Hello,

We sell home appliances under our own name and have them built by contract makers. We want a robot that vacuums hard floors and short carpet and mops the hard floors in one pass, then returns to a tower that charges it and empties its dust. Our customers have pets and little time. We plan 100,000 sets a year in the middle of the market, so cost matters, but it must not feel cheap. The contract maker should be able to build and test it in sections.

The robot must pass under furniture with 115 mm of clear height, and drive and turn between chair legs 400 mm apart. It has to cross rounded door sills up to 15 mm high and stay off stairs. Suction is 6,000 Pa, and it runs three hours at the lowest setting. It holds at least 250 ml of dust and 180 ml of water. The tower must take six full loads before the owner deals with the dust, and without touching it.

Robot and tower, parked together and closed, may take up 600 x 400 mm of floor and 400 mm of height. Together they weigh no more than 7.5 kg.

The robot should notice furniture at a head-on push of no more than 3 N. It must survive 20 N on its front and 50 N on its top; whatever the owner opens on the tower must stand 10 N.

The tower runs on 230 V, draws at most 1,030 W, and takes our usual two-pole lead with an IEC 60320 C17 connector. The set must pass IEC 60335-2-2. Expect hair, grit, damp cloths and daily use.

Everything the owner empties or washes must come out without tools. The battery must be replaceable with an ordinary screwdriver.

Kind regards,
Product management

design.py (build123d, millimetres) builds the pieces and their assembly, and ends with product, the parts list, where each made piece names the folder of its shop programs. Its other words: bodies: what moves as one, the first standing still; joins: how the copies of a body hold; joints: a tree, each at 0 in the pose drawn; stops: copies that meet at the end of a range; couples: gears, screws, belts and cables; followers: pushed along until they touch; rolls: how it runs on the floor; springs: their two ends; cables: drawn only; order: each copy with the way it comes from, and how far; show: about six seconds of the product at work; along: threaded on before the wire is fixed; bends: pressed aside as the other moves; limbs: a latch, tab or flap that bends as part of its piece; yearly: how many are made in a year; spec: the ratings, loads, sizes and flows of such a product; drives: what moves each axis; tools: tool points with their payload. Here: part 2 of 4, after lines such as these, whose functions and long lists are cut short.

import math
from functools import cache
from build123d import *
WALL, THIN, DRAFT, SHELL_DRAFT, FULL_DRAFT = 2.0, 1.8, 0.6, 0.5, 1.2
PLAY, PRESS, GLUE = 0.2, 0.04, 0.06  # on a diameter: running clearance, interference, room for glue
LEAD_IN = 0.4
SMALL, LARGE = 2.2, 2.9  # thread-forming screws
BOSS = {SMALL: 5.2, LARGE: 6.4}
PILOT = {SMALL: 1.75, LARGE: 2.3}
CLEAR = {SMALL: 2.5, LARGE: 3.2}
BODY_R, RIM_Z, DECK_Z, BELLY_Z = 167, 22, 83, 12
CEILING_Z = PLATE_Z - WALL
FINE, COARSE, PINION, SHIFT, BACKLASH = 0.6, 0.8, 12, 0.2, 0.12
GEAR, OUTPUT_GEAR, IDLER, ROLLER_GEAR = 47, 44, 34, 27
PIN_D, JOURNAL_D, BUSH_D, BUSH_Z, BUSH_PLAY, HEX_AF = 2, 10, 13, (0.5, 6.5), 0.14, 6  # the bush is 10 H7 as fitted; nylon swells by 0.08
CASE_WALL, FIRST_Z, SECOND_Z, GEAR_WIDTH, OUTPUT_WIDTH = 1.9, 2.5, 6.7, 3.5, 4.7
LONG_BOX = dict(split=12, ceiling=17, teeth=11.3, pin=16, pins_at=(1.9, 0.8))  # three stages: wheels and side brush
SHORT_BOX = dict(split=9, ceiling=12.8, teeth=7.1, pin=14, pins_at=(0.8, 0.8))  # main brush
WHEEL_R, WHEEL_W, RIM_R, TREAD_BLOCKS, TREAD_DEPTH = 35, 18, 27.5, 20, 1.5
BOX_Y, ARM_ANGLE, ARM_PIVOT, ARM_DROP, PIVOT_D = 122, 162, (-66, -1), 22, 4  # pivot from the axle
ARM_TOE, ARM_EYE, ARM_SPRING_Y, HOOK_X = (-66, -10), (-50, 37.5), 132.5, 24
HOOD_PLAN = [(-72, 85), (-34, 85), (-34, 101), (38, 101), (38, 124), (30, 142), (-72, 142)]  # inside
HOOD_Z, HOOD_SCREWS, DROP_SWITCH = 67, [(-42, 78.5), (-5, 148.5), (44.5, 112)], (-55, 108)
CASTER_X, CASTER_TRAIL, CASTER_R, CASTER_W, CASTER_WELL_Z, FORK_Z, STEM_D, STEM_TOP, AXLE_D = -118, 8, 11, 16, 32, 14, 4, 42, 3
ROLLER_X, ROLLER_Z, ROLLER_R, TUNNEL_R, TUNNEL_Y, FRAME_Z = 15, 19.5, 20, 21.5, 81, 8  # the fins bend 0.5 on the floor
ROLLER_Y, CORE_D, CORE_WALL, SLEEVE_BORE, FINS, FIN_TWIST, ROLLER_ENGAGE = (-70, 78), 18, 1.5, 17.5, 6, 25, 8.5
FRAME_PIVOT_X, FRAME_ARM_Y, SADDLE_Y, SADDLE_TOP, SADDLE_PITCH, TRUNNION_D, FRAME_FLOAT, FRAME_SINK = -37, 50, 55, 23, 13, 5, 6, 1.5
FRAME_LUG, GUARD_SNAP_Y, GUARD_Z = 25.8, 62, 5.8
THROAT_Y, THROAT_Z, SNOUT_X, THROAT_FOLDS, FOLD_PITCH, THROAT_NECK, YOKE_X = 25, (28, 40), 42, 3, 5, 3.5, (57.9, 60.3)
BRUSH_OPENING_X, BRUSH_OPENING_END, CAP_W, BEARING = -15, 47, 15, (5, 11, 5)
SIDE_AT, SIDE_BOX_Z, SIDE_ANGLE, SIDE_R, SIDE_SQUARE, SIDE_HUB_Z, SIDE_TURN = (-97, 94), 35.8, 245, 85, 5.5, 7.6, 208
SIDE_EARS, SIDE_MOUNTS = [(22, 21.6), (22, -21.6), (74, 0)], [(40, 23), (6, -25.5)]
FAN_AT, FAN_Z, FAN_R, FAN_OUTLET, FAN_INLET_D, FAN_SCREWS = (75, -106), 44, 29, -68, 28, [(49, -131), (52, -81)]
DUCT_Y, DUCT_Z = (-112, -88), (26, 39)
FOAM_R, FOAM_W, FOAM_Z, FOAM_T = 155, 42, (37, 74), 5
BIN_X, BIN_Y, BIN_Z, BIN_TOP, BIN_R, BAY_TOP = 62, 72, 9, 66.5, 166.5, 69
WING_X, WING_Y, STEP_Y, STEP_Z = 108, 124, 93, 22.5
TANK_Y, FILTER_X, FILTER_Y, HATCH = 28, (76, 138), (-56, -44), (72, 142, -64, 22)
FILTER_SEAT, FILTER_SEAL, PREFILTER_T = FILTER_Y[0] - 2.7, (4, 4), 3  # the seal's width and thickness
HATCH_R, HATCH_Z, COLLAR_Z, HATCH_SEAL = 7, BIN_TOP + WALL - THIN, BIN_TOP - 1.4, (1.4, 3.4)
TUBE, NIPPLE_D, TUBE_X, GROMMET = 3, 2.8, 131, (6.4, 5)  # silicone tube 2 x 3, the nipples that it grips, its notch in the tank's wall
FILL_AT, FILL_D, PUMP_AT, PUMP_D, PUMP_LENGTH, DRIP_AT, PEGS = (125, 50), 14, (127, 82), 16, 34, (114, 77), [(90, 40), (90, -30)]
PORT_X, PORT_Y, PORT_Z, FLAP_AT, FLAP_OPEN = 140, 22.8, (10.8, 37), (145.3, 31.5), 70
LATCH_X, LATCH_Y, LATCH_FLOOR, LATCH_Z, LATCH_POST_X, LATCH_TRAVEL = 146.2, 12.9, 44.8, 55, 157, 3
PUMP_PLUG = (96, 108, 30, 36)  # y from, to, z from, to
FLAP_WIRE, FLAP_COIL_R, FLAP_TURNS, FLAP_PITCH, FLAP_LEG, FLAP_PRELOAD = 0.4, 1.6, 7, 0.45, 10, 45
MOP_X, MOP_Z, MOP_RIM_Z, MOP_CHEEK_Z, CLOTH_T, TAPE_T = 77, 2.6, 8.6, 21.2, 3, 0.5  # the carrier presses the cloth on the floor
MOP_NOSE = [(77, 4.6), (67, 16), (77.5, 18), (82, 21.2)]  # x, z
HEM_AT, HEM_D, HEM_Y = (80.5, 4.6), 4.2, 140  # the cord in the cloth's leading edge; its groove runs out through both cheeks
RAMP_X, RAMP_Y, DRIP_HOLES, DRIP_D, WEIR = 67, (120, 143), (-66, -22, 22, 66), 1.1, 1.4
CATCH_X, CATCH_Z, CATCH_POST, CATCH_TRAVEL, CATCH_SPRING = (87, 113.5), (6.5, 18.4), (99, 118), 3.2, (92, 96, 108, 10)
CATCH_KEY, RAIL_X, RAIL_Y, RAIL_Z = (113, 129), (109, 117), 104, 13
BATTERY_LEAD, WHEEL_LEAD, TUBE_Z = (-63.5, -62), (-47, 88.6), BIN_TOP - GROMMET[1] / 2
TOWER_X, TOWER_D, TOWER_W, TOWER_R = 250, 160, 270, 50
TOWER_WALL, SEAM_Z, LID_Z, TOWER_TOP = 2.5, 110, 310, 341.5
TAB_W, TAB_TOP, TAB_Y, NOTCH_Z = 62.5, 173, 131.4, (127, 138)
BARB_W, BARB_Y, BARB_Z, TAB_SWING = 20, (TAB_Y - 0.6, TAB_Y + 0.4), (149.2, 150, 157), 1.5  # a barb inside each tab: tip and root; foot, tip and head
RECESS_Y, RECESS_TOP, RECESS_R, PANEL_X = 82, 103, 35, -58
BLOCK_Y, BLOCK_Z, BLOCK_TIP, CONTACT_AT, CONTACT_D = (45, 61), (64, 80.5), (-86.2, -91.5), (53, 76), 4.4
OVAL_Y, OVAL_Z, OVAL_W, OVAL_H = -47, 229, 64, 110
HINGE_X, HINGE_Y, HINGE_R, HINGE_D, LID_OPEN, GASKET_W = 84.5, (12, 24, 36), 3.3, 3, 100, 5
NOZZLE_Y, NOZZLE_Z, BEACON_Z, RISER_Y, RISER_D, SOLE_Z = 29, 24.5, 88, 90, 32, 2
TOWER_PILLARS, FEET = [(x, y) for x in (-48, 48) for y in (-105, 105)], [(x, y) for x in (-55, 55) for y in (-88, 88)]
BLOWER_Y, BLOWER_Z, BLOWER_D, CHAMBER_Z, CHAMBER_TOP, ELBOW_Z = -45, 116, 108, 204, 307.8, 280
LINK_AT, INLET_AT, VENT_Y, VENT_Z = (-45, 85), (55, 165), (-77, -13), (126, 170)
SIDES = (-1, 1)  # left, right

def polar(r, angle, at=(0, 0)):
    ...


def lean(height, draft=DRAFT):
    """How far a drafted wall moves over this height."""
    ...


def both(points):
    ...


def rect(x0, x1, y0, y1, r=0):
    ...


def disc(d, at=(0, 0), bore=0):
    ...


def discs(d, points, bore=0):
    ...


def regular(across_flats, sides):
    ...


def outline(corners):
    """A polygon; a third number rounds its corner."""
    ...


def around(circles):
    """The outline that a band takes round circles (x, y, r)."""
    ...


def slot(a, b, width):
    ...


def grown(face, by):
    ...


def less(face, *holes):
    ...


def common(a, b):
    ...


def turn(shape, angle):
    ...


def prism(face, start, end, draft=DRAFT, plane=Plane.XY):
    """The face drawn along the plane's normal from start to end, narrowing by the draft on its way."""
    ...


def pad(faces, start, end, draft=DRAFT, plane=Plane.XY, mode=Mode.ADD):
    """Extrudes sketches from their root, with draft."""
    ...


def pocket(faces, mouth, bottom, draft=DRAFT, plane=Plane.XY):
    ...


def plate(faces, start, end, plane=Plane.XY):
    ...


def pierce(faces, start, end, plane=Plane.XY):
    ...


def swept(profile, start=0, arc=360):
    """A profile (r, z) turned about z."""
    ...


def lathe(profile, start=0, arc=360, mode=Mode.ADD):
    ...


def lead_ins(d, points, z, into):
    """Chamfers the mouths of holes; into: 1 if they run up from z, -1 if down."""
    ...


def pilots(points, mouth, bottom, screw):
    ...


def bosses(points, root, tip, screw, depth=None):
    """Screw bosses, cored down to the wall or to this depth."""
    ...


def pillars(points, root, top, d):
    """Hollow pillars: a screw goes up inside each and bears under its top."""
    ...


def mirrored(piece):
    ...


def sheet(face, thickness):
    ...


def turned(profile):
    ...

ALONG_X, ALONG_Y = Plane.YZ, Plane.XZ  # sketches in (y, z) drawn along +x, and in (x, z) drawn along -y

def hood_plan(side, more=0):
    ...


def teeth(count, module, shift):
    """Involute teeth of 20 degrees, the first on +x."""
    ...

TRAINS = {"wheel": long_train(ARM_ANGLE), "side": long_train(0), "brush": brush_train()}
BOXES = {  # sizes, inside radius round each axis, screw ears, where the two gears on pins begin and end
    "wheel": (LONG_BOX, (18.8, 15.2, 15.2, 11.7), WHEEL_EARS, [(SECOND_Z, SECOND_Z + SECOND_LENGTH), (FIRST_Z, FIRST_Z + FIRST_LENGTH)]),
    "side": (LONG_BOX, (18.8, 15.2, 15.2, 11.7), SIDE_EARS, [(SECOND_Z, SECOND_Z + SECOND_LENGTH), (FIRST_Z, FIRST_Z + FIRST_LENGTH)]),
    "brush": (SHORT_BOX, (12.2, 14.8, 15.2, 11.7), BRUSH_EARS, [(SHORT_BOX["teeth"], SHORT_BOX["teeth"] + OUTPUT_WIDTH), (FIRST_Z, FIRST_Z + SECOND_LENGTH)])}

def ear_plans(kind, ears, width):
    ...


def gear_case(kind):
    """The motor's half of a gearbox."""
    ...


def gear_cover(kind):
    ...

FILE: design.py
def output_gear(box, count, shift, start, end):
    """Teeth between two journals."""
    z, r, in_bush = box["teeth"], JOURNAL_D / 2, (JOURNAL_D - BUSH_PLAY) / 2
    plate(teeth(count, COARSE, shift), z, z + OUTPUT_WIDTH)
    pierce(disc(COARSE * count - 5.6, bore=JOURNAL_D), z + 2, z + OUTPUT_WIDTH)
    lathe([(0, start), (r - LEAD_IN, start), (in_bush - 0.07, start + LEAD_IN), (in_bush, BUSH_Z[1] + PLAY), (r + 1.1, BUSH_Z[1] + PLAY), (r + 1.2, z), (r + 1.2, z + 2), (r + 1.1, box["ceiling"] - 0.3),
           (r, box["ceiling"] - 0.3), (r, box["ceiling"] + THIN), *([(r - 0.1, end)] if end > box["ceiling"] + THIN + 1 else []), (0, end)])


AXLE_END = 11.5


def make_wheel_gear():
    top = LONG_BOX["ceiling"] + THIN
    with BuildPart() as part:
        output_gear(LONG_BOX, OUTPUT_GEAR, -SHIFT, -0.5, top)
        pocket(regular(HEX_AF + 0.15, 6), -0.5, AXLE_END)
        pocket(disc(6.6), top, AXLE_END + WALL)
        pierce(disc(CLEAR[LARGE]), AXLE_END, AXLE_END + WALL)
    return part.part


def make_roller_gear():
    top = SHORT_BOX["ceiling"] + THIN
    with BuildPart() as part:
        output_gear(SHORT_BOX, ROLLER_GEAR, SHIFT, -1.5, top)
        pocket(regular(HEX_AF + 0.2, 6), -1.5, 6.5)
        lead_ins(HEX_AF + 0.6, [(0, 0)], -1.5, 1)
        pocket(disc(6.6), top, 8.5)
    return part.part


def make_side_gear():
    tip = SIDE_BOX_Z - SIDE_HUB_Z
    with BuildPart() as part:
        output_gear(LONG_BOX, OUTPUT_GEAR, -SHIFT, -0.5, tip - 5.5)
        pad(regular(SIDE_SQUARE, 4), tip - 5.5, tip)
        pocket(disc(6.6), -0.5, tip - 8, FULL_DRAFT)
        pilots([(0, 0)], tip, tip - 6.3, SMALL)
    return part.part


# Wheel modules. The gearbox is the swing arm.

HOOD_INNER, HOOD_OUTER = HOOD_PLAN[0][1], HOOD_PLAN[-1][1]


def eye_relief():
    """Thins the lever's tip, so that the spring's hook goes round it."""
    x, y = ARM_EYE
    return prism(rect(x - 6, x + 6, y - 4, y + 5), 0, LONG_BOX["split"] - 3)


@cache
def make_left_arm():
    split, motor = LONG_BOX["split"], TRAINS["wheel"][2]
    lug = around([(*ARM_PIVOT, 4.5), (*ARM_TOE, 2.5)])
    stay = slot(ARM_PIVOT, motor[:2], 3)
    lever = around([(*ARM_EYE, 2.8), (ARM_EYE[0] - 1, ARM_EYE[1] - 11, 2.8)])
    with BuildPart() as part:
        pad(around([(*ARM_PIVOT, 4.2), (*motor[:2], 11)]), 0, WALL)
        pad([lug, stay, lever], 0, split, FULL_DRAFT)
        gear_case("wheel")
        pad(disc(9, ARM_PIVOT), 0, HOOD_INNER + 0.4 - BOX_Y, SHELL_DRAFT)
        pocket(disc(PIVOT_D + PLAY, ARM_PIVOT), HOOD_INNER + 0.4 - BOX_Y, split, -SHELL_DRAFT)
        add(eye_relief(), mode=Mode.SUBTRACT)
        pierce(disc(2.6, ARM_EYE), split, 0)
    return part.part


def make_right_arm():
    return mirrored(make_left_arm())


@cache
def make_left_arm_cover():
    split, end = LONG_BOX["split"], HOOD_OUTER - 0.4 - BOX_Y
    with BuildPart() as part:
        plate(around([(*ARM_PIVOT, 4.4), (*TRAINS["wheel"][2][:2], 11)]), split, split + WALL)
        gear_cover("wheel")
        pad(disc(8, ARM_PIVOT), split + WALL, end)
        pocket(disc(PIVOT_D + PLAY, ARM_PIVOT), end, split, -DRAFT)
    return part.part


def make_right_arm_cover():
    return mirrored(make_left_arm_cover())


WHEEL_MIDDLE = -1 - WHEEL_W / 2


def make_wheel():
    middle, half = WHEEL_MIDDLE, WHEEL_W / 2
    spokes = [turn(rect(4.8, RIM_R - 1, -0.8, 0.8), a) for a in range(0, 360, 36)]
    with BuildPart() as part:
        plate(disc(2 * RIM_R - 1), middle - 1, middle + 1)
        for way in SIDES:
            pad(disc(2 * RIM_R, bore=2 * (RIM_R - THIN)), middle, middle + way * half)
            pad(spokes, middle + way, middle + way * (half - 2))
        pad(disc(11), middle, -0.5)
        pad(disc(11), middle, middle - half)
        pocket(disc(7), middle - half, -2.7)
        pad(regular(HEX_AF, 6), -0.5, AXLE_END - 0.1)
        pilots([(0, 0)], AXLE_END - 0.1, 1, LARGE)
    return part.part


def make_tyre():
    middle, half, pitch, r = WHEEL_MIDDLE, WHEEL_W / 2, 360 / TREAD_BLOCKS, WHEEL_R - TREAD_DEPTH
    block = common(disc(2 * WHEEL_R), rect(r - 1, WHEEL_R + 1, -2.8, 2.8))
    cells = [outline([(29, -2.4), (32, 0), (29, 2.4)]), turn(outline([(32, -2.7), (29, 0), (32, 2.7)]), pitch / 2)]
    with BuildPart() as part:
        plate(disc(2 * r, bore=2 * RIM_R - 1.8), middle - half, middle + half)
        for way in SIDES:  # two staggered rows of blocks; a truss in each side wall
            plate([turn(block, k * pitch + (way < 0) * pitch / 2) for k in range(TREAD_BLOCKS)], middle, middle + way * half)
            pierce([turn(c, k * pitch) for c in cells for k in range(TREAD_BLOCKS)], middle + way * half, middle + way * (half - 5))
    return part.part


def pivot_holes(side):
    return [prism(disc(PIVOT_D - PRESS, (ARM_PIVOT[0], WHEEL_R + ARM_PIVOT[1])), -side * a, -side * b, 0, ALONG_Y) for a, b in ((HOOD_INNER + 0.5, 55), (HOOD_OUTER - 0.5, 170))]


@cache
def make_right_hood():
    roof, arch = HOOD_Z + WALL, 2 * WHEEL_R + 2.5
    x, y = DROP_SWITCH
    with BuildPart() as part:
        pad(hood_plan(1, THIN), RIM_Z, roof)
        plate([slot(at, (at[0] * 0.8, 113 + (at[1] - 113) * 0.7), 7) for at in HOOD_SCREWS], RIM_Z, RIM_Z + WALL)
        pad(rect(-23, 23, 99.8, 124.6), roof, arch + WALL)
        pocket(hood_plan(1), RIM_Z, HOOD_Z)
        pocket(rect(-21, 21, 101.5, 122.8), HOOD_Z, arch)
        pierce(discs(CLEAR[LARGE], HOOD_SCREWS), RIM_Z, RIM_Z + WALL)
        add(pivot_holes(1), mode=Mode.SUBTRACT)
        # The arm's upper stop; slots for its lever and spring; the spring's hook; the switch's seat; a slot that passes the lead's plugs
        pad(rect(-1.2, 1.2, 136.6, HOOD_OUTER + 0.5), HOOD_Z, WHEEL_R + BOXES["wheel"][1][0] + CASE_WALL + 0.45)
        pierce([rect(-55, -36, 121, 136, 1), rect(-40, 14, ARM_SPRING_Y - 3.5, ARM_SPRING_Y + 3.5, 1)], HOOD_Z, roof)
        pad(slot((HOOK_X + 1.4, ARM_SPRING_Y), (HOOK_X + 2.6, ARM_SPRING_Y), 2.8), roof, CEILING_Z - 0.5)  # the deck keeps the hook on
        pierce([rect(x - 6.5, x + 6.5, y - 3, y + 3), rect(-7, 7, -2.7, 2.7, 0.5).moved(Pos(*WHEEL_LEAD))], HOOD_Z, roof)
    return part.part


def make_left_hood():
    return mirrored(make_right_hood())


# Caster, about its swivel

def caster_axle_holes():
    return [prism(disc(AXLE_D - PRESS, (CASTER_TRAIL, CASTER_R)), s * (CASTER_W / 2 + 0.3), s * 40, 0, ALONG_Y) for s in SIDES]


def make_caster_fork():
    top, cheek = CASTER_WELL_Z - 3, CASTER_W / 2 + 0.5
    side_view = outline([(-10.3, top), (-10, 16), (CASTER_TRAIL - 2.5, 7.5), (CASTER_TRAIL + 3.5, 7.5), (17.3, 16), (17.6, top)])
    with BuildPart() as part:
        pad(disc(42.4), FORK_Z, top, FULL_DRAFT)
        pocket(disc(38.8), FORK_Z, top - WALL, FULL_DRAFT)
        pocket(rect(10, 22, -cheek, cheek), FORK_Z, FORK_Z + 5)  # room for the roller
        for side in SIDES:
            add(prism(side_view, -20, 20, 0, ALONG_Y).intersect(prism(rect(-12, 19, side * (cheek - 0.2), side * (cheek + 2.5)), top - 1, 7)).solid())
        add(caster_axle_holes(), mode=Mode.SUBTRACT)
        pad(disc(8), top, CASTER_WELL_Z - 0.1, 2)
        pad(disc(8), top - WALL, top - 6, 2)
        pierce(disc(STEM_D - 0.05), top - 6, CASTER_WELL_Z)
        lead_ins(STEM_D - 0.05, [(0, 0)], CASTER_WELL_Z - 0.1, -1)
    return part.part


def make_caster_roller():
    half = CASTER_W / 2
    with BuildPart() as part:
        lathe([(1.6, -half), (3.4, -half), (3.5, -1), (CASTER_R - 2.6, -1), (CASTER_R - 2.5, -half + 0.5), (CASTER_R - 0.7, -half + 0.5, 0.8), (CASTER_R, 0),
               (CASTER_R - 0.7, half - 0.5, 0.8), (CASTER_R - 2.5, half - 0.5), (CASTER_R - 2.6, 1), (3.5, 1), (3.4, half), (1.6, half)])
    return part.part


# Headed pins, knurled where the plastic grips them

PINS = {  # diameter, length, head, the knurl's distances from the head
    "Caster stem": (STEM_D, 18.5, 7, (11, 18)), "Caster axle": (AXLE_D, 22, 5, (0.2, 2.4)), "Arm pivot": (PIVOT_D, 60, 6.5, (0.2, 1.9)), "Lid pin": (HINGE_D, 24, 5, (13, 23.5))}


def pin_profile(name):
    d, length, head, _ = PINS[name]
    return [(0, -length), (0.4 * d, -length), (d / 2, 0.5 - length), (d / 2, 0), (head / 2, 0), (head / 2, 1.1), (head / 2 - 0.4, 1.5), (0, 1.5)]


def make_caster_stem():
    return turned(pin_profile("Caster stem"))


def make_caster_axle():
    return turned(pin_profile("Caster axle"))


def make_arm_pivot():
    return turned(pin_profile("Arm pivot"))


def make_lid_pin():
    return turned(pin_profile("Lid pin"))


# Main brush, about the roller's axis with z up

FRAME_END, FRAME_FOOT, FRAME_PIVOT = TUNNEL_Y + WALL, FRAME_Z - ROLLER_Z, FRAME_PIVOT_X - ROLLER_X
LEDGE_X = TUNNEL_R + WALL + 1.4


def throat_plan(more):
    return rect(-THROAT_Y - more, THROAT_Y + more, THROAT_Z[0] - ROLLER_Z - more, THROAT_Z[1] - ROLLER_Z + more, 2 + more)


def frame_side_holes(side):
    if side > 0:
        return [prism(disc(JOURNAL_D + 2), -TUNNEL_Y + 0.3, -100, 0, ALONG_Y), *[prism(disc(PILOT[SMALL], (s * FRAME_LUG, 0)), -FRAME_END + 6, -100, 0, ALONG_Y) for s in SIDES]]
    return [prism(rect(-CAP_W / 2 - 0.1, CAP_W / 2 + 0.1, FRAME_FOOT, CAP_W / 2 + 0.1), TUNNEL_Y - 0.3, 100, 0, ALONG_Y)]


@cache
def make_brush_frame():
    outer = TUNNEL_R + WALL
    vault = lambda r, y, foot: prism(outline([(-r + lean(-foot), foot), (r - lean(-foot), foot), (r, 0), (r - lean(r), r, r - 1), (-r + lean(r), r, r - 1), (-r, 0)]), -y, y, 0, ALONG_Y)
    with BuildPart() as part:
        add(vault(outer, FRAME_END, FRAME_FOOT))
        pad(throat_plan(THIN), 8, SNOUT_X - ROLLER_X, plane=ALONG_X)
        room = prism(outline([(-TUNNEL_R - lean(13), -13), (TUNNEL_R + lean(13), -13), (TUNNEL_R - lean(TUNNEL_R), TUNNEL_R, TUNNEL_R - 1), (-TUNNEL_R + lean(TUNNEL_R), TUNNEL_R, TUNNEL_R - 1)]), -90, 90, 0, ALONG_Y)
        add(room.intersect(prism(rect(-30, 30, -TUNNEL_Y - 0.2, TUNNEL_Y + 0.2), FRAME_FOOT, 30)).solid(), mode=Mode.SUBTRACT)
        pocket(throat_plan(0), SNOUT_X - ROLLER_X, 2, plane=ALONG_X)
        # Two arms with trunnions; lugs for the gearbox; ramped ledges, off which the guard's catches pull by hand
        r = TRUNNION_D / 2
        for side in SIDES:
            plate(outline([(FRAME_PIVOT - r, -r, r - 0.1), (-outer + 1, -r), (-outer + 1, r), (FRAME_PIVOT - r, r, r - 0.1)]), side * (FRAME_ARM_Y - 1.8), side * (FRAME_ARM_Y + 2.2), ALONG_Y)
            plate(disc(TRUNNION_D, (FRAME_PIVOT, 0)), side * FRAME_ARM_Y, side * (SADDLE_Y + 3), ALONG_Y)
            plate([disc(BOSS[SMALL], (side * FRAME_LUG, 0)), rect(side * (outer - 0.5), side * FRAME_LUG, -2, 2)], -FRAME_END, -FRAME_END + 8, ALONG_Y)
            plate([outline([(s * (outer - 0.5), -2.5), (s * LEDGE_X, 0), (s * (outer - 0.5), 1.9)]) for s in SIDES], side * (GUARD_SNAP_Y - 5), side * (GUARD_SNAP_Y + 5), ALONG_Y)
            add(frame_side_holes(side), mode=Mode.SUBTRACT)
    return part.part


def guard_windows():
    return [prism(rect(x * (LEDGE_X - 1.6), x * (LEDGE_X + 0.3), y - 4.3, y + 4.3), GUARD_Z - ROLLER_Z, 0.7) for x in SIDES for y in (-GUARD_SNAP_Y, GUARD_SNAP_Y)]


def make_brush_guard():
    z, arm = GUARD_Z - ROLLER_Z, LEDGE_X + 0.15
    with BuildPart() as part:
        plate(rect(-arm - 1.6, arm + 1.6, -FRAME_END - 2.2, FRAME_END - 0.3, 2), z, FRAME_FOOT)
        pierce(rect(-17.2, 17.2, ROLLER_Y[0] - 2.5, ROLLER_Y[1] + 2.2, 2), z, FRAME_FOOT)
        hook = [(arm - 0.75, FRAME_FOOT), (arm + 1.6, FRAME_FOOT), (arm + 1.4, 3.4), (arm + 0.4, 3.4), (arm - 0.75, 1.2)]
        for x in SIDES:  # four catches, each over a window
            for y in (-GUARD_SNAP_Y, GUARD_SNAP_Y):
                add(prism(outline([(x * u, v) for u, v in hook]), -90, 90, 0, ALONG_Y).intersect(prism(rect(-40, 40, y - 4, y + 4), FRAME_FOOT, 4)).solid())
        add(guard_windows(), mode=Mode.SUBTRACT)
        pad(rect(arm + 0.2, arm + 1.6, -SCRAPER[0] / 2, SCRAPER[0] / 2), z, z - 2.4, 1)  # the scraper's back
        # A saddle under the bearing cap, and a lip behind it
        pad([rect(s * 3, s * 5, -FRAME_END - 0.4, ROLLER_Y[0] - 4) for s in SIDES], FRAME_FOOT, -CAP_W / 2 - 0.1)
        pad(rect(-6, 6, -FRAME_END - 2, -FRAME_END - 0.2), FRAME_FOOT, -3)
        pad([rect(s * 12, s * 18, -TUNNEL_Y, -TUNNEL_Y + 1.6) for s in SIDES], FRAME_FOOT, FRAME_FOOT + 3, FULL_DRAFT)  # stops inside the end wall
    return part.part


SCRAPER = (148, 7.8, 1)


def make_scraper():
    return sheet(rect(-SCRAPER[0] / 2, SCRAPER[0] / 2, 0, SCRAPER[1], 0.5), SCRAPER[2])


def throat_lofts():
    """Outside and bore: a sleeve on the snout, the folds, a neck in the chassis' yoke, and a flange that the bin presses."""
    wall, end = 0.9, BIN_X + 0.7
    crests = [SNOUT_X + 2.9 + k * FOLD_PITCH for k in range(THROAT_FOLDS)]
    folds = lambda thinner: [(x + s * (half - thinner), more - thinner) for x in crests for s, half, more in ((-1, 1.75, 2.4), (-1, 1.2, 6), (1, 1.2, 6), (1, 1.75, 2.4))]
    outside = [(SNOUT_X - 3, 2.4), *folds(0), (YOKE_X[0] - 0.4, 2.4), (YOKE_X[0], THROAT_NECK), (YOKE_X[1], THROAT_NECK), (YOKE_X[1] + 0.1, 5.6), (end, 5.6)]
    inside = [(SNOUT_X - 3, 2.4 - wall), *folds(wall), (end, 2.4 - wall)]
    return [Solid.make_loft([throat_plan(more).moved(ALONG_X.offset(x - ROLLER_X).location).outer_wire() for x, more in rows], ruled=True) for rows in (outside, inside)]


def make_throat():
    """A bellows of 35 Shore A: its neck stays in the yoke and on the bin's collar while the frame floats."""
    outside, bore = throat_lofts()
    with BuildPart() as part:
        add(outside)
        add(bore, mode=Mode.SUBTRACT)
    return part.part


def make_pivot_cap():
    with BuildPart() as part:
        plate(rect(-9.3, 9.3, -7, 7, 1), 0, WALL)
        plate(rect(-2.4, 2.4, -2.4, 2.4), 0, ROLLER_Z + TRUNNION_D / 2 + PLAY / 2 - SADDLE_TOP)
        pierce(discs(CLEAR[SMALL], [(s * SADDLE_PITCH / 2, 0) for s in SIDES]), 0, WALL)
    return part.part


def make_brush_case():
    lugs = [(s * FRAME_LUG, 0) for s in SIDES]
    with BuildPart() as part:
        plate(slot(*lugs, 6), 0, WALL)
        gear_case("brush")
        pierce(discs(CLEAR[SMALL], lugs), 0, WALL)
    return part.part


def make_brush_cover():
    with BuildPart() as part:
        gear_cover("brush")
    return part.part


def make_roller_tube():
    """The roller's pieces lie along their z, which is the robot's y."""
    with BuildPart() as part:
        plate(disc(CORE_D, bore=CORE_D - 2 * CORE_WALL), *ROLLER_Y)
    return part.part


def make_roller_sleeve():
    start, end = ROLLER_Y
    middle, r = (start + end) / 2, CORE_D / 2 + 1.4
    section = lambda z: turn(rect(r - 0.6, ROLLER_R, -0.8, 0.8), FIN_TWIST * (0.5 - abs(z - middle) / (end - middle))).moved(Pos(0, 0, z)).outer_wire()
    with BuildPart() as part:
        plate(disc(2 * r, bore=SLEEVE_BORE), start, end)
        fin = Solid.make_loft([section(z) for z in (start + 1, middle, end - 1)], ruled=True)  # a V whose ends lead, so that it sweeps toward the throat
        add([turn(fin, 360 * k / FINS) for k in range(FINS)])
    return part.part


def roller_plug():
    bore = CORE_D - 2 * CORE_WALL
    plate(disc(23), 0, THIN)
    pad(disc(bore - GLUE), 0, -6, SHELL_DRAFT)
    pocket(disc(bore - 3.4), -6, 0)


def make_drive_plug():
    with BuildPart() as part:
        roller_plug()
        pad(regular(HEX_AF, 6), THIN, WALL + ROLLER_ENGAGE)
        pocket(disc(3), 0, ROLLER_ENGAGE)
    return part.part


def make_idle_plug():
    with BuildPart() as part:
        roller_plug()
        lathe([(0, THIN), (3.3, THIN), (3.3, 4), (BEARING[0] / 2 - 0.03, 4), (BEARING[0] / 2 - 0.06, 8.6), (BEARING[0] / 2 - LEAD_IN, 8.9), (0, 8.9)])
        pilots([(0, 0)], 8.9, 3.6, SMALL)
        pierce(disc(3), 0, 2.2)
    return part.part


def make_bearing_cap():
    end = FRAME_END + ROLLER_Y[0]
    with BuildPart() as part:
        pad(regular(CAP_W, 4).rotate(Axis.Z, 45), 3.5, end, SHELL_DRAFT)
        pierce(disc(BEARING[1] - 2 * PRESS), 6, 9)
        pocket(disc(BEARING[1] - 1.6), 9, end - THIN)
        pocket(disc(BEARING[1] + 0.25), 3.5, 6, 3.2)  # leads the bearing in
    return part.part


# Side brush

def make_side_case():
    with BuildPart() as part:
        plate(ear_plans("side", SIDE_MOUNTS, 7), 0, WALL)
        gear_case("side")
        pierce(discs(CLEAR[LARGE], SIDE_MOUNTS), 0, WALL)
    return part.part


def make_side_cover():
    with BuildPart() as part:
        gear_cover("side")
    return part.part


TUFT_ROOT, TUFT_Z, TUFT_W, TUFT_ANGLES = (14, 24), (8, 10), 3, (0, 120, 240)
HUB_SOLE, HUB_FOOT, HUB_RIM, HUB_TOP = 4, SIDE_HUB_Z - 1.6, 7, 11.2
TUFT_PLAN = [(0, -TUFT_W / 2), (28, -TUFT_W / 2), (SIDE_R, -3.5), (SIDE_R, 3.5), (28, TUFT_W / 2), (0, TUFT_W / 2)]


def make_side_hub():
    """A shallow cone that rides up a sill, with its screw sunk."""
    with BuildPart() as part:
        lathe([(0, HUB_FOOT), (2.5, HUB_FOOT), (2.6, HUB_SOLE), (5, HUB_SOLE), (13, HUB_RIM), (12.9, HUB_TOP - 0.4), (11.3, HUB_TOP - 0.4), (11.2, HUB_RIM + 1.2),
               (5.4, HUB_FOOT), (5.3, HUB_TOP + 0.4), (0, HUB_TOP + 0.4)])
        pad([turn(rect(11.6, TUFT_ROOT[1], -3, 3, 0.8), a) for a in TUFT_ANGLES], HUB_RIM, HUB_TOP)
        pocket(turn(regular(SIDE_SQUARE + 0.15, 4), SIDE_ANGLE - SIDE_TURN), HUB_TOP + 0.4, SIDE_HUB_Z)
        pierce(disc(CLEAR[SMALL]), HUB_FOOT, SIDE_HUB_Z)
        add([turn(make_tuft(), a) for a in TUFT_ANGLES], mode=Mode.SUBTRACT)  # it is moulded over the tufts' roots
    return part.part


def make_tuft():
    side_view = outline([(TUFT_ROOT[0], TUFT_Z[0]), (28, TUFT_Z[0]), (60, 0, 40), (SIDE_R, 0), (SIDE_R, 1.2), (60, 1.5, 40), (28, TUFT_Z[1]), (TUFT_ROOT[0], TUFT_Z[1])])
    with BuildPart() as part:
        plate(side_view, -5, 5, ALONG_Y)
        pad(outline(TUFT_PLAN), -1, 12, 0, mode=Mode.INTERSECT)
    return part.part


# Air path

def duct_channel():
    return prism(rect(*DUCT_Y, *DUCT_Z, 2), FAN_AT[0], WING_X + 20, 0, ALONG_X)


def make_fan_duct():
    floor = RIM_Z + WALL
    with BuildPart() as part:
        plate(disc(FAN_INLET_D + 3.6, FAN_AT), floor, FAN_Z)
        plate(rect(DUCT_Y[0] - WALL, DUCT_Y[1] + WALL, floor, DUCT_Z[1] + WALL, 3), FAN_AT[0] - WALL, WING_X + 1, ALONG_X)
        pierce(disc(FAN_INLET_D - 0.4, FAN_AT), DUCT_Z[0], FAN_Z)
        add(duct_channel(), mode=Mode.SUBTRACT)
    return part.part


def make_exhaust_foam():
    return sheet(rect(-FOAM_W / 2, FOAM_W / 2, *FOAM_Z, 1), FOAM_T)


def make_battery_pad():
    return sheet(rect(-10, 10, -30, 30, 3), 3)


# Bin, tank and mop, about the robot's middle

def bin_plan(less_by=0, half_width=WING_Y):
    x, wing, y = BIN_X + less_by, WING_X + less_by, BIN_Y - less_by
    tee = outline([(x, -y, 3 - less_by), (wing, -y), (wing, -half_width), (180, -half_width), (180, half_width), (wing, half_width), (wing, y), (x, y, 3 - less_by)])
    return common(tee, disc(2 * (BIN_R - less_by)))


def hatch_plan(inward):
    x0, x1, y0, y1 = HATCH
    return rect(x0 + inward, x1 - inward, y0 + inward, y1 - inward, HATCH_R - inward)


def bin_front_holes():
    """Dust inlet, clean air outlet, and the seat of the pump's contacts."""
    return [prism(rect(-THROAT_Y + 1, THROAT_Y - 1, THROAT_Z[0], THROAT_Z[1], 2), BIN_X + 2.6, 30, 0, ALONG_X),
            prism(rect(DUCT_Y[0] + 1, DUCT_Y[1] - 1, *DUCT_Z, 2), WING_X + 2.6, 30, 0, ALONG_X),
            prism(rect(PUMP_PLUG[0] - GLUE, PUMP_PLUG[1] + GLUE, PUMP_PLUG[2] - GLUE, PUMP_PLUG[3] + GLUE), WING_X + 2.6, 30, 0, ALONG_X)]


def bin_port_hole():
    return prism(rect(-PORT_Y, PORT_Y, *PORT_Z), BIN_R - 4.6, 185, 0, ALONG_X)

@cache
def make_bin():
    floor, cup_y, cup_z = BIN_Z + THIN, LATCH_Y + 2.1, LATCH_FLOOR - THIN
    with BuildPart() as part:
        pad(bin_plan(), BIN_TOP, BIN_Z)
        pocket([rect(90, 180, s * (STEP_Y - 0.2), s * 140) for s in SIDES], BIN_Z, STEP_Z)
        room = prism(bin_plan(THIN, WING_Y - 5), BIN_TOP, floor)
        add(room.cut(*[prism(rect(90, 180, s * (STEP_Y - 0.2 - THIN), s * 140), BIN_Z, STEP_Z + THIN) for s in SIDES]), mode=Mode.SUBTRACT)
        # Walls of the tank and of the pump's corner; the frame and guides of the filter
        within = disc(2 * (BIN_R - 1.2))
        ribs = [rect(BIN_X + 1.2, 170, TANK_Y - 1.1, TANK_Y + 1.1), rect(WING_X + 0.8, 170, BIN_Y - 2.6, BIN_Y - 0.4)]
        pad([common(within, r) for r in ribs], floor - 0.5, BIN_TOP)
        seats = [rect(x0, x1, y0, y1) for y0, y1 in ((FILTER_SEAT - 2.6, FILTER_SEAT), (FILTER_Y[1], FILTER_Y[1] + 2.2)) for x0, x1 in ((BIN_X + 1.2, FILTER_X[0] + 4), (FILTER_X[1] - 4, 170))]
        pad([common(within, r) for r in seats], floor - 0.5, BIN_TOP)
        pierce(hatch_plan(-1.6), COLLAR_Z, BIN_TOP)  # they reach the cover and its collar; the filter's seal presses on the rear pair and the sill
        pad([rect(x - 0.9, x + 0.9, FILTER_SEAT - 1, FILTER_Y[1] + 1) for x in (FILTER_X[0] - 0.8, FILTER_X[1] + 0.8)], floor, floor + 20)
        plate(rect(FILTER_X[0], FILTER_X[1], FILTER_SEAT - 2.4, FILTER_SEAT - 0.1), floor, floor + 3)
        pocket(rect(TUBE_X - GROMMET[0] / 2, TUBE_X + GROMMET[0] / 2, BIN_Y - 4, BIN_Y + 1), BIN_TOP, BIN_TOP - GROMMET[1])
        # Pump seat, drip nipple, sockets for the mop's pegs
        plate(disc(PUMP_D + 2.6, PUMP_AT, PUMP_D + PLAY), floor, floor + 3)
        add(swept([(0, 0), (NIPPLE_D / 2, 0), (NIPPLE_D / 2 - 0.05, 4.5), (1, 6), (0, 6)]).moved(Pos(*DRIP_AT, floor)))
        pierce(disc(DRIP_D, DRIP_AT), BIN_Z, floor + 6)
        plate(discs(7.6, PEGS), floor, floor + 3)
        pierce(discs(4.2, PEGS), BIN_Z, BIN_Z + 3)
        # Rails for the mop's catches
        rail = [(RAIL_Y + WALL, STEP_Z + 0.5), (RAIL_Y + WALL, RAIL_Z), (RAIL_Y - 1, RAIL_Z), (RAIL_Y - WALL, RAIL_Z + 1), (RAIL_Y - WALL, RAIL_Z + WALL), (RAIL_Y, RAIL_Z + WALL), (RAIL_Y, STEP_Z + 0.5)]
        pad([outline([(s * y, z) for y, z in rail]) for s in SIDES], RAIL_X[1], RAIL_X[0], plane=ALONG_X)
        pad(throat_plan(1.95).moved(Pos(0, ROLLER_Z)), BIN_X + 1, BIN_X - 4, 6, ALONG_X)  # a taper that seals in the throat's mouth
        add([*bin_front_holes(), bin_port_hole()], mode=Mode.SUBTRACT)
        pocket(rect(160, 175, -cup_y - 0.1, cup_y + 0.1), BIN_TOP, cup_z - 0.1)
    return part.part


@cache
def make_bin_cover():
    top, cup_y, within = BIN_TOP + WALL, LATCH_Y + 2.1, disc(2 * (BIN_R - 0.2))
    with BuildPart() as part:
        plate([bin_plan(), rect(BIN_X + 3, WING_X + 2, -BIN_Y - 2.6, BIN_Y + 2.6)], BIN_TOP, top)
        plate(hatch_plan(-1.5), BIN_TOP, COLLAR_Z)
        pierce(hatch_plan(0), top, HATCH_Z)
        pierce(hatch_plan(2), COLLAR_Z, top)
        # A locating lip inside the tank's walls; the filler's sunk seat
        plate(less(rect(BIN_X + 2, 104, TANK_Y + 0.7, BIN_Y - 2, 1.5), rect(BIN_X + 3.4, 110, TANK_Y + 2.1, BIN_Y - 3.4)), BIN_TOP, BIN_TOP - 2)
        plate(disc(FILL_D + 9, FILL_AT), BIN_TOP, BIN_TOP - 1.4)
        pierce(disc(FILL_D + 6, FILL_AT), top, top - 1.6)
        pierce(disc(FILL_D, FILL_AT), BIN_TOP - 1.4, top)
        # The latch's cup, with a hole for its stem
        pad(common(within, rect(LATCH_X - 2.1, 180, -cup_y, cup_y)), BIN_TOP, LATCH_FLOOR - THIN)
        pocket(rect(LATCH_X - 0.3, 180, -LATCH_Y - 0.35, LATCH_Y + 0.35), top, LATCH_FLOOR)
        pierce(disc(6, (LATCH_POST_X, 0)), LATCH_FLOOR - THIN, LATCH_FLOOR)
    return part.part


def make_bin_hatch():
    top = BIN_TOP + WALL
    x0, x1, _, y1 = HATCH
    with BuildPart() as part:
        plate(hatch_plan(0.2), HATCH_Z, top)
        plate(less(hatch_plan(HATCH_SEAL[1]), hatch_plan(HATCH_SEAL[1] + 1.4)), HATCH_Z, COLLAR_Z)
        plate([rect(x0 + 4.5, x1 - 4.5, y - 0.7, y + 0.7) for y in (FILTER_Y[0] + 6, FILTER_Y[1] - 2)], HATCH_Z, COLLAR_Z)  # bear on the filter
        pierce(rect((x0 + x1) / 2 - 10, (x0 + x1) / 2 + 10, y1 - 1.6, y1), top - 0.8, top)  # a nail's grip
    return part.part


def make_hatch_seal():
    """Squeezed by 30% in the cover's opening, it also holds the hatch."""
    return sheet(less(*map(hatch_plan, HATCH_SEAL)), HATCH_Z - COLLAR_Z)


def filter_plan(inward):
    return rect(FILTER_X[0] + 0.2 + inward, FILTER_X[1] - 0.2 - inward, BIN_Z + THIN + inward, COLLAR_Z - inward, 0.5)


def make_filter_seal():
    """Squeezed by 30% as the filter's tapered frame goes home in its slot."""
    return sheet(less(filter_plan(0), filter_plan(FILTER_SEAL[0])), FILTER_SEAL[1])


def make_prefilter():
    """Open foam, pushed into the filter's frame: it keeps hair and grit off the pleats."""
    return sheet(filter_plan(2.7), PREFILTER_T)


def make_tube_grommet():
    """About the tube's axis. Its flanges straddle the wall, and the cover squeezes it into the notch."""
    w, h = (v / 2 + 0.3 for v in GROMMET)
    with BuildPart() as part:
        plate([rect(-w, w, -1, 1), *[rect(-w - 1, w + 1, s * 0.6, s * 1.6) for s in SIDES]], -h, h)
        pierce(disc(TUBE), -2, 2, ALONG_Y)
    return part.part


def make_fill_plug():
    """Its bead snaps under the cover; air follows the water in through a pinhole."""
    r, top, under = FILL_D / 2, -1.6, COLLAR_Z - BIN_TOP - WALL
    with BuildPart() as part:
        lathe([(0, 0), (r + 2.8, 0), (r + 2.8, top), (r + 0.2, top), (r + 0.2, under), (r + 0.6, under - 0.4), (r - 0.6, -6), (r - 1.6, -6), (r - 1.6, top), (0, top)])
        pocket(disc(1.2, (3, 0)), 0, top, 7)
    return part.part


def make_bin_latch():
    """Its pad is clear for a finger, with a ridge to pull by. The screw under its stem is the stop, and shuts the cup's hole."""
    z, top = LATCH_Z - WALL, BAY_TOP + 2.5
    with BuildPart() as part:
        plate(common(disc(2 * (BIN_R - 0.6)), rect(LATCH_X, 180, -LATCH_Y, LATCH_Y)), z, LATCH_Z)
        pad([rect(LATCH_X, 162, s * (LATCH_Y - 1.6), s * LATCH_Y) for s in SIDES], z, LATCH_FLOOR + LATCH_TRAVEL)
        pad(rect(LATCH_X, LATCH_X + 3.1, -10, 10), LATCH_Z, top)
        pierce(outline([(LATCH_X - 0.5, top - 2.9), (LATCH_X + 2.4, top + 0.1), (LATCH_X - 0.5, top + 0.1)]), -11, 11, ALONG_Y)  # lead-in
        pad(common(disc(2 * (BIN_R - 0.6), bore=2 * (BIN_R - 2.2)), rect(LATCH_X, 180, -10, 10)), LATCH_Z, LATCH_Z + 1.5)
        pad(disc(5.8, (LATCH_POST_X, 0)), z, LATCH_FLOOR - THIN)
        pilots([(LATCH_POST_X, 0)], LATCH_FLOOR - THIN, z, LARGE)
    return part.part


def port_pin_holes():
    return [prism(disc(PIN_D + GLUE, FLAP_AT), s * (PORT_Y - 2.3), s * 40, 0, ALONG_Y) for s in SIDES]


def make_dust_port():
    z0, z1 = PORT_Z
    with BuildPart() as part:
        pad(rect(-PORT_Y, PORT_Y, z0, z1), BIN_R, PORT_X, SHELL_DRAFT, ALONG_X)
        pad(disc(2 * (BIN_R - 0.5)), 0, 50, 0, mode=Mode.INTERSECT)
        pocket(rect(-PORT_Y + 1.7, PORT_Y - 1.7, z0 + 1.7, z1 - 1.7), BIN_R, PORT_X + THIN, SHELL_DRAFT, ALONG_X)
        pierce(rect(-17, 17, z0 + 3.5, FLAP_AT[1] - 2.5, 2), PORT_X, PORT_X + THIN, ALONG_X)
        pad(rect(0, 2.6, FLAP_AT[1] + FLAP_COIL_R + FLAP_WIRE / 2 - 0.04, z1 - 1), PORT_X + THIN, FLAP_AT[0] + FLAP_LEG + 1, DRAFT, ALONG_X)  # the spring's seat
        add(port_pin_holes(), mode=Mode.SUBTRACT)
    return part.part


FLAP_Y, FLAP_BACK, FLAP_COIL_W = PORT_Y - 2.2, -FLAP_COIL_R - FLAP_WIRE / 2, (FLAP_TURNS + 0.25) * FLAP_PITCH


def make_flap():
    """About its pin, which lies along y."""
    face = PORT_X + THIN - FLAP_AT[0]
    knuckle = outline([(FLAP_BACK, -2.4), (2.4, -2.4, 2.3), (2.4, 2.4, 2.3), (FLAP_BACK, 2.4)])
    with BuildPart() as part:
        plate(rect(-FLAP_Y, FLAP_Y, PORT_Z[0] + 2.3 - FLAP_AT[1], 0, 1), face, FLAP_BACK, ALONG_X)
        for side in SIDES:
            plate(knuckle, side * (FLAP_Y - 7), side * FLAP_Y, ALONG_Y)
            fin = prism(outline([(FLAP_BACK, -12), (6.5, -8.6), (6.5, -7.6), (FLAP_BACK, -5)]), -20, 20, 0, ALONG_Y)  # meets the port's roof
            add(fin.intersect(prism(rect(side * 8, side * 9.6, -20, 0), FLAP_BACK, 7, plane=ALONG_X)).solid())
        pierce(disc(PIN_D + PLAY), -FLAP_Y, FLAP_Y, ALONG_Y)
    return part.part


def make_flap_spring():
    """About the flap's pin: one leg under the port's roof, one on the flap's back."""
    width, r = FLAP_COIL_W, FLAP_COIL_R
    with BuildPart() as part:
        plate(disc(2 * r + FLAP_WIRE, bore=2 * r - FLAP_WIRE), -width / 2 - FLAP_WIRE / 2, width / 2 + FLAP_WIRE / 2, ALONG_Y)
        plate(disc(FLAP_WIRE - 0.01, (width / 2, r)), 0, FLAP_LEG, ALONG_X)
        plate(disc(FLAP_WIRE - 0.01, (-r, -width / 2)), 0, -FLAP_LEG)
    return part.part


def mop_plan(r, x=MOP_X):
    return common(disc(2 * r), rect(x, 180, -180, 180))


def catch_windows():
    return [prism(rect(*CATCH_X, *CATCH_Z), -s * 116, -s * 175, 0, ALONG_Y).cut(prism(disc(2 * (BODY_R - WALL - 0.5)), 0, 30, 0)) for s in SIDES]


def ramp_plan():
    half = [(RAMP_X, RAMP_Y[0]), (MOP_X, RAMP_Y[1]), (MOP_X, 170), (90, 170)]
    return common(disc(2 * BODY_R - WALL), outline([*half, *[(x, -y) for x, y in reversed(half)]]))


def hem_groove():
    (x, z), r = HEM_AT, HEM_D / 2
    return prism(outline([(x - r, MOP_Z - 1), (x + r, MOP_Z - 1), (x + r - 0.1, z + r, r - 0.2), (x - r + 0.1, z + r, r - 0.2)]), -170, 170, 0, ALONG_Y)


@cache
def make_mop_carrier():
    top, step = MOP_Z + WALL, STEP_Y + 0.5
    side_view = outline([(MOP_X, MOP_Z), *MOP_NOSE, (180, MOP_CHEEK_Z), (180, MOP_Z)])
    with BuildPart() as part:
        plate(mop_plan(BODY_R), MOP_Z, top)
        pad(disc(2 * BODY_R, bore=2 * (BODY_R - WALL)), top, MOP_CHEEK_Z)
        pad(side_view, -180, 180, 0, ALONG_Y, Mode.INTERSECT)
        pocket(rect(100, 180, -step - 0.3, step + 0.3), MOP_CHEEK_Z, MOP_RIM_Z)
        # The leading edge: a ramp of 31 degrees, and behind it the groove for the cloth's hem
        back = HEM_AT[0] + HEM_D / 2 + THIN
        edge = outline([(MOP_X, MOP_Z), (back, MOP_Z), (back - 0.1, MOP_RIM_Z), (MOP_X - 0.3, MOP_RIM_Z), (MOP_X - 0.4, 5.2), (RAMP_X + 3.9, MOP_RIM_Z), (RAMP_X, MOP_RIM_Z)])
        add(prism(edge, -170, 170, 0, ALONG_Y).intersect(prism(ramp_plan(), 0, BIN_Z, 0)).solid())
        add(hem_groove(), mode=Mode.SUBTRACT)
        # The water's channel. Its four holes stand on equal weirs, so it fills from end to end first; the pump doses 2 ml in 2 seconds,
        # which lifts the level 2 mm over them, and all four drain it under one head in 8 seconds. Pegs; the catches' posts, guides and spring seats
        pad(less(rect(DRIP_AT[0] - 4.2, DRIP_AT[0] + 4.2, -84, 84, 2), rect(DRIP_AT[0] - 2.8, DRIP_AT[0] + 2.8, -82.6, 82.6, 1)), top, BIN_Z)
        holes = [(DRIP_AT[0], y) for y in DRIP_HOLES]
        plate(discs(3.2, holes), top, top + WEIR)
        pierce(discs(DRIP_D, holes), MOP_Z, top + WEIR)
        pad(discs(3.9, PEGS), top, BIN_Z + 2.6)
        x, inner, _, z = CATCH_SPRING
        bosses(both([CATCH_POST]), top, CATCH_Z[0] + 2.4, SMALL, 5.2)
        plate([rect(x0, x1, s * 109, s * 126) for s in SIDES for x0, x1 in ((CATCH_X[0] + 1, CATCH_X[0] + 2.6), (103, 104.6))], top, CATCH_Z[0] + 0.1)
        pad([less(rect(x - 4.2, x + 4.2, s * (inner - THIN), s * (inner + 6)), rect(x - 2.6, x + 2.6, s * inner, s * (inner + 7))) for s in SIDES], top, z + 3)
        plate([rect(x - 0.8, x + 0.8, s * inner, s * (inner + 6)) for s in SIDES], top, z - 2.5)
        pad([rect(x - 0.85, x + 0.85, s * CATCH_KEY[0], s * CATCH_KEY[1]) for s in SIDES], top, CATCH_Z[0] + 0.2 + WALL)
        add(catch_windows(), mode=Mode.SUBTRACT)
    return part.part


@cache
def make_right_catch():
    (x0, x1), (z0, z1) = (CATCH_X[0] + 0.2, CATCH_X[1] - 0.2), (CATCH_Z[0] + 0.2, CATCH_Z[1] - 0.2)
    x, _, outer, z = CATCH_SPRING
    px, py = CATCH_POST
    band = rect(x0, x1, outer, 170)
    hook = [(RAIL_Y - 4.6, z0 + 1), (RAIL_Y - 2.4, z0 + 1), (RAIL_Y - 2.4, RAIL_Z + 2.2), (RAIL_Y - 0.4, RAIL_Z + 2.2), (RAIL_Y - 0.4, RAIL_Z + 3), (RAIL_Y - 3, RAIL_Z + 6), (RAIL_Y - 4.6, RAIL_Z + 6)]
    with BuildPart() as part:
        plate([common(disc(2 * (BODY_R - 0.3)), band), rect(104, RAIL_X[1] - 1, RAIL_Y - 4.6, outer + 4)], z0, z0 + WALL)
        pad(common(disc(2 * (BODY_R - 0.3), bore=2 * (BODY_R - 2.5)), band), z0 + WALL, z1)
        pocket(discs(1.2, [polar(BODY_R - 0.2, 48.5 + 0.75 * k) for k in range(13)]), z1, z0 + WALL)  # ribbed for the thumb
        pad(outline(hook), RAIL_X[0] + 0.5, RAIL_X[1] - 1, plane=ALONG_X)
        pad(less(rect(x - 4.2, x + 4.2, outer - 2, outer + THIN), rect(x - 2.6, x + 2.6, outer - 3, outer)), z0, z + 3)  # the spring's seat
        pierce(rect(x - 0.95, x + 0.95, CATCH_KEY[0] - 0.4, CATCH_KEY[1] + CATCH_TRAVEL + 0.4), z0, z0 + WALL)  # runs on the carrier's key
        pierce(slot((px, py + 0.2), (px, py + CATCH_TRAVEL - 0.2), BOSS[SMALL] + 0.4), z0, z0 + WALL)
    return part.part


def make_left_catch():
    return mirrored(make_right_catch())


CLOTH_R, CLOTH_X = BODY_R - 1, MOP_X + 1


def make_mop_cloth():
    return sheet(mop_plan(CLOTH_R, CLOTH_X), CLOTH_T)


# The tower, about its own middle on the floor. It is narrowest at the seam, so that both shells leave their moulds.

BASE_Z = 1  # its foot ends 1 short, so that it stands on the floor that the wheels run on
WAIST = lean(SEAM_Z - BASE_Z, SHELL_DRAFT)
FLARE = lean(LID_Z - SEAM_Z, SHELL_DRAFT) - WAIST
BASE_DECK, TOWER_FLOOR = SEAM_Z - WALL, SEAM_Z + TOWER_WALL
LID_FOOT = LID_Z + 0.5
RISER_AT, BLOWER_AT = (0, RISER_Y), (0, BLOWER_Y)
RISER_SEAT, RISER_RING = CHAMBER_Z - 0.5, (31, 2)
RISER_TOP, RISER_GLAND = RISER_SEAT - 1.2, (CHAMBER_Z - 8.5, CHAMBER_Z - 5.5)
RISER_NECK = RISER_RING[0] + 0.2
RISER_SOCKET = RISER_NECK + 1.6 * RISER_RING[1]  # the O-ring is squeezed by a fifth between neck and socket, whatever their heights
LINK_PLAN = (LINK_AT[0] - 4, LINK_AT[0] + 4, LINK_AT[1] - 9, LINK_AT[1] + 9)


def tower_plan(more=0):
    return rect(-TOWER_D / 2 - more, TOWER_D / 2 + more, -TOWER_W / 2 - more, TOWER_W / 2 + more, TOWER_R + more)


def arch(more, bottom):
    y, top, r = RECESS_Y + more, RECESS_TOP + more, RECESS_R + more
    return outline([(-y, bottom), (y, bottom), (y, top, r), (-y, top, r)])


def recess_opening():
    return prism(arch(0, BASE_Z), -TOWER_D / 2 + 3.6, -TOWER_D / 2 - 10, 0, ALONG_X)


def barb_windows(top):
    """The ways along the wall and through the deck by which the barbs are moulded."""
    y = BARB_Y[1] + lean(BARB_Z[0] - BASE_Z, SHELL_DRAFT)
    return [prism(rect(-BARB_W / 2 - 1.5, BARB_W / 2 + 1.5, s * (y - 8), s * y), BASE_Z, top, SHELL_DRAFT) for s in SIDES]


@cache
def make_tower_base():
    with BuildPart() as part:
        pad(tower_plan(), BASE_Z, TAB_TOP, SHELL_DRAFT)
        tabs = [prism(rect(-TAB_W / 2, TAB_W / 2, s * TAB_Y, s * 140), SEAM_Z, TAB_TOP, 0.7) for s in SIDES]
        add(prism(tower_plan(5), SEAM_Z, TAB_TOP, 0).cut(*tabs), mode=Mode.SUBTRACT)
        pocket(tower_plan(-TOWER_WALL), BASE_Z, BASE_DECK - WALL, SHELL_DRAFT)
        pierce(less(tower_plan(-WAIST - TOWER_WALL), *[rect(-TAB_W / 2, TAB_W / 2, s * TAB_Y, s * 140) for s in SIDES]), SEAM_Z, BASE_DECK)
        add(recess_opening(), mode=Mode.SUBTRACT)
        # A barb inside each tab snaps into the upper unit: it carries the base and holds the gasket shut, and lets go at a pull of about 35 N
        (tip, root), (foot, crest, head) = BARB_Y, BARB_Z
        barb = [(root, 130), (root + 0.8, 130), (root + 0.8, head), (root + 0.2, head), (tip, crest + 0.8), (tip, crest), (root, foot)]
        plate([outline([(s * y, z) for y, z in barb]) for s in SIDES], -BARB_W / 2, BARB_W / 2, ALONG_X)
        add(barb_windows(foot), mode=Mode.SUBTRACT)
        # The riser's spigot, bosses for the sole, ribs behind the panel and under the deck
        pad(disc(RISER_D - GLUE, RISER_AT), BASE_DECK - WALL, BASE_DECK - 18)
        pocket(disc(RISER_D - 3.4, RISER_AT), BASE_DECK, BASE_DECK - 18)
        bosses(TOWER_PILLARS, BASE_DECK - WALL, BASE_DECK - 12, LARGE)
        pad([rect(PANEL_X + 2.1, -30, y - 0.8, y + 0.8) for y in (-30, 30)], BASE_DECK - WALL, BASE_DECK - 14)
        plate([rect(-30.8, -29.2, -125, 125), rect(29.2, 30.8, -125, 125)], BASE_DECK - WALL, BASE_DECK - 5)
        plate(grown(rect(*LINK_PLAN), 2), BASE_DECK - WALL, BASE_DECK - TOWER_WALL)
        pierce(grown(rect(*LINK_PLAN), 0.1), BASE_DECK - TOWER_WALL, BASE_DECK)
    return part.part


def make_tower_sole():
    top = SOLE_Z + WALL
    with BuildPart() as part:
        plate(tower_plan(-TOWER_WALL - 0.3), SOLE_Z, top)
        pillars(TOWER_PILLARS, top, BASE_DECK - 12, 13)
        pad([rect(PANEL_X + 2.1, -35, y - 0.8, y + 0.8) for y in (-68, 68)], top, top + 10)
        plate([rect(-50, 72, -40.8, -39.2), rect(44.2, 45.8, -90, 90)], top, top + 3)
    return part.part


def nozzle_plan(more):
    return rect(-NOZZLE_Y - more, NOZZLE_Y + more, NOZZLE_Z - 15 - more, NOZZLE_Z + 15 + more, 12 + more)


NOZZLE_X, PANEL_FLANGE = -76, -TOWER_D / 2 + TOWER_WALL + 1.1


@cache
def make_dock_panel():
    front, flange, bottom = -TOWER_D / 2 + 1, PANEL_FLANGE, SOLE_Z + WALL
    tip = lambda side, more: prism(outline([(BLOCK_TIP[0] + more + 1.7, side * (BLOCK_Y[0] - 5)), (BLOCK_TIP[1] + more - 1.7, side * (BLOCK_Y[1] + 5)), (-50, side * 70), (-50, side * 40)]), 60, 85, 0)
    with BuildPart() as part:
        plate(arch(-0.2, bottom), front, flange, ALONG_X)
        plate(arch(2.6, bottom), flange, flange + THIN, ALONG_X)
        pad(arch(-0.2, bottom), flange + THIN, PANEL_X + WALL, plane=ALONG_X)
        pocket(arch(-2, bottom + 1.8), front, PANEL_X, plane=ALONG_X)
        # Two hollow blocks carry the contacts
        for side in SIDES:
            y0, y1 = sorted(side * y for y in BLOCK_Y)
            add(prism(rect(y0 - 0.3, y1 + 0.3, BLOCK_Z[0] - 0.3, BLOCK_Z[1] + 0.3, 1.5), PANEL_X, -95, plane=ALONG_X).intersect(tip(side, 0)).solid())
            hollow = prism(rect(y0 + 1.4, y1 - 1.4, BLOCK_Z[0] + 1.4, BLOCK_Z[1] - 1.4), PANEL_X + WALL, -95, plane=ALONG_X)
            add(hollow.intersect(tip(side, 2.6)).solid(), mode=Mode.SUBTRACT)
        pierce(discs(CONTACT_D + GLUE, [(s * CONTACT_AT[0], CONTACT_AT[1]) for s in SIDES]), -95, -84, ALONG_X)
        # The suction duct, the hose's spigot behind it, the beacon's seat
        pad(nozzle_plan(0.2), PANEL_X, NOZZLE_X, plane=ALONG_X)
        pocket(nozzle_plan(-1.6), NOZZLE_X, PANEL_X, plane=ALONG_X)
        pad(disc(RISER_D - GLUE, (0, NOZZLE_Z)), PANEL_X + WALL, PANEL_X + 16, plane=ALONG_X)
        pocket(disc(RISER_D - 3.6, (0, NOZZLE_Z)), PANEL_X + 16, PANEL_X + WALL, plane=ALONG_X)
        pierce([disc(25.6, (0, NOZZLE_Z)), grown(rect(-18, 18, BEACON_Z - 5, BEACON_Z + 5), 0.1)], PANEL_X, PANEL_X + WALL, ALONG_X)
    return part.part


def make_nozzle():
    """Its lip covers the port with the robot 10 off to either side."""
    mouth = rect(-NOZZLE_Y - 2.5, NOZZLE_Y + 2.5, 9.4, 39.6, 5)
    sections = [(PANEL_X, nozzle_plan(1.3)), (-78.6, nozzle_plan(1.3)), (-79.6, nozzle_plan(6.4)), (-82.2, nozzle_plan(6.4)), (-83.2, mouth), (-89.5, mouth)]
    inside = [(PANEL_X, nozzle_plan(-0.4)), (-79.6, nozzle_plan(-0.4)), (-80.7, nozzle_plan(4.8)), (-81.1, nozzle_plan(4.8)), (-82.2, grown(mouth, -2)), (-89.5, grown(mouth, -2))]
    with BuildPart() as part:
        loft([face.moved(ALONG_X.offset(x).location) for x, face in sections], ruled=True)
        loft([face.moved(ALONG_X.offset(x).location) for x, face in inside], ruled=True, mode=Mode.SUBTRACT)
        pierce(disc(2 * (BIN_R - 1.3), (-TOWER_X, 0)), 0, 50)  # the lip follows the bin's curve, and is pushed back by it
    return part.part


def oval(more=0):
    run = (OVAL_H - OVAL_W) / 2
    return slot((OVAL_Y, OVAL_Z - run), (OVAL_Y, OVAL_Z + run), OVAL_W + 2 * more)


def housing_x(z):
    return TOWER_D / 2 + FLARE - lean(LID_Z - z, SHELL_DRAFT)


def housing_front(inward):
    """All that lies in front of the housing's face, moved inward by so much."""
    return prism(outline([(-110, 160), (inward - housing_x(160), 160), (inward - housing_x(300), 300), (-110, 300)]), -100, 100, 0, ALONG_Y)


def housing_front_holes():
    return [prism(oval(-4), -76.8, -100, 0, ALONG_X), prism(oval(0.15), -76.8, -100, 0, ALONG_X).intersect(housing_front(1)).solid()]


def housing_rear_holes():
    vents = [rect(*VENT_Y, z, z + 3, 1.4) for z in range(VENT_Z[0], VENT_Z[1], 6)]
    inlet = grown(rect(INLET_AT[0] - 13.7, INLET_AT[0] + 13.7, INLET_AT[1] - 10, INLET_AT[1] + 10), 0.1)
    return [prism(face, 76.5, 106, 0, ALONG_X) for face in (*vents, inlet)]


def housing_side_holes(side):
    notches = [prism(rect(s * (TAB_W / 2 - 0.5), s * (TAB_W / 2 + 1.8), *NOTCH_Z), -side * (TOWER_W / 2 - 2.4), -side * 150, 0, ALONG_Y) for s in SIDES]
    keeper = prism(rect(-BARB_W / 2 - 0.5, BARB_W / 2 + 0.5, BARB_Z[0] + 0.15, BARB_Z[2] + 0.5), -side * (BARB_Y[0] - 0.3), -side * 150, 0, ALONG_Y)  # for the tab's barb
    return [*notches, keeper, prism(disc(HINGE_D - PRESS, (HINGE_X, LID_Z)), -side * (HINGE_Y[0] - 0.5), -side * 155, 0, ALONG_Y)]
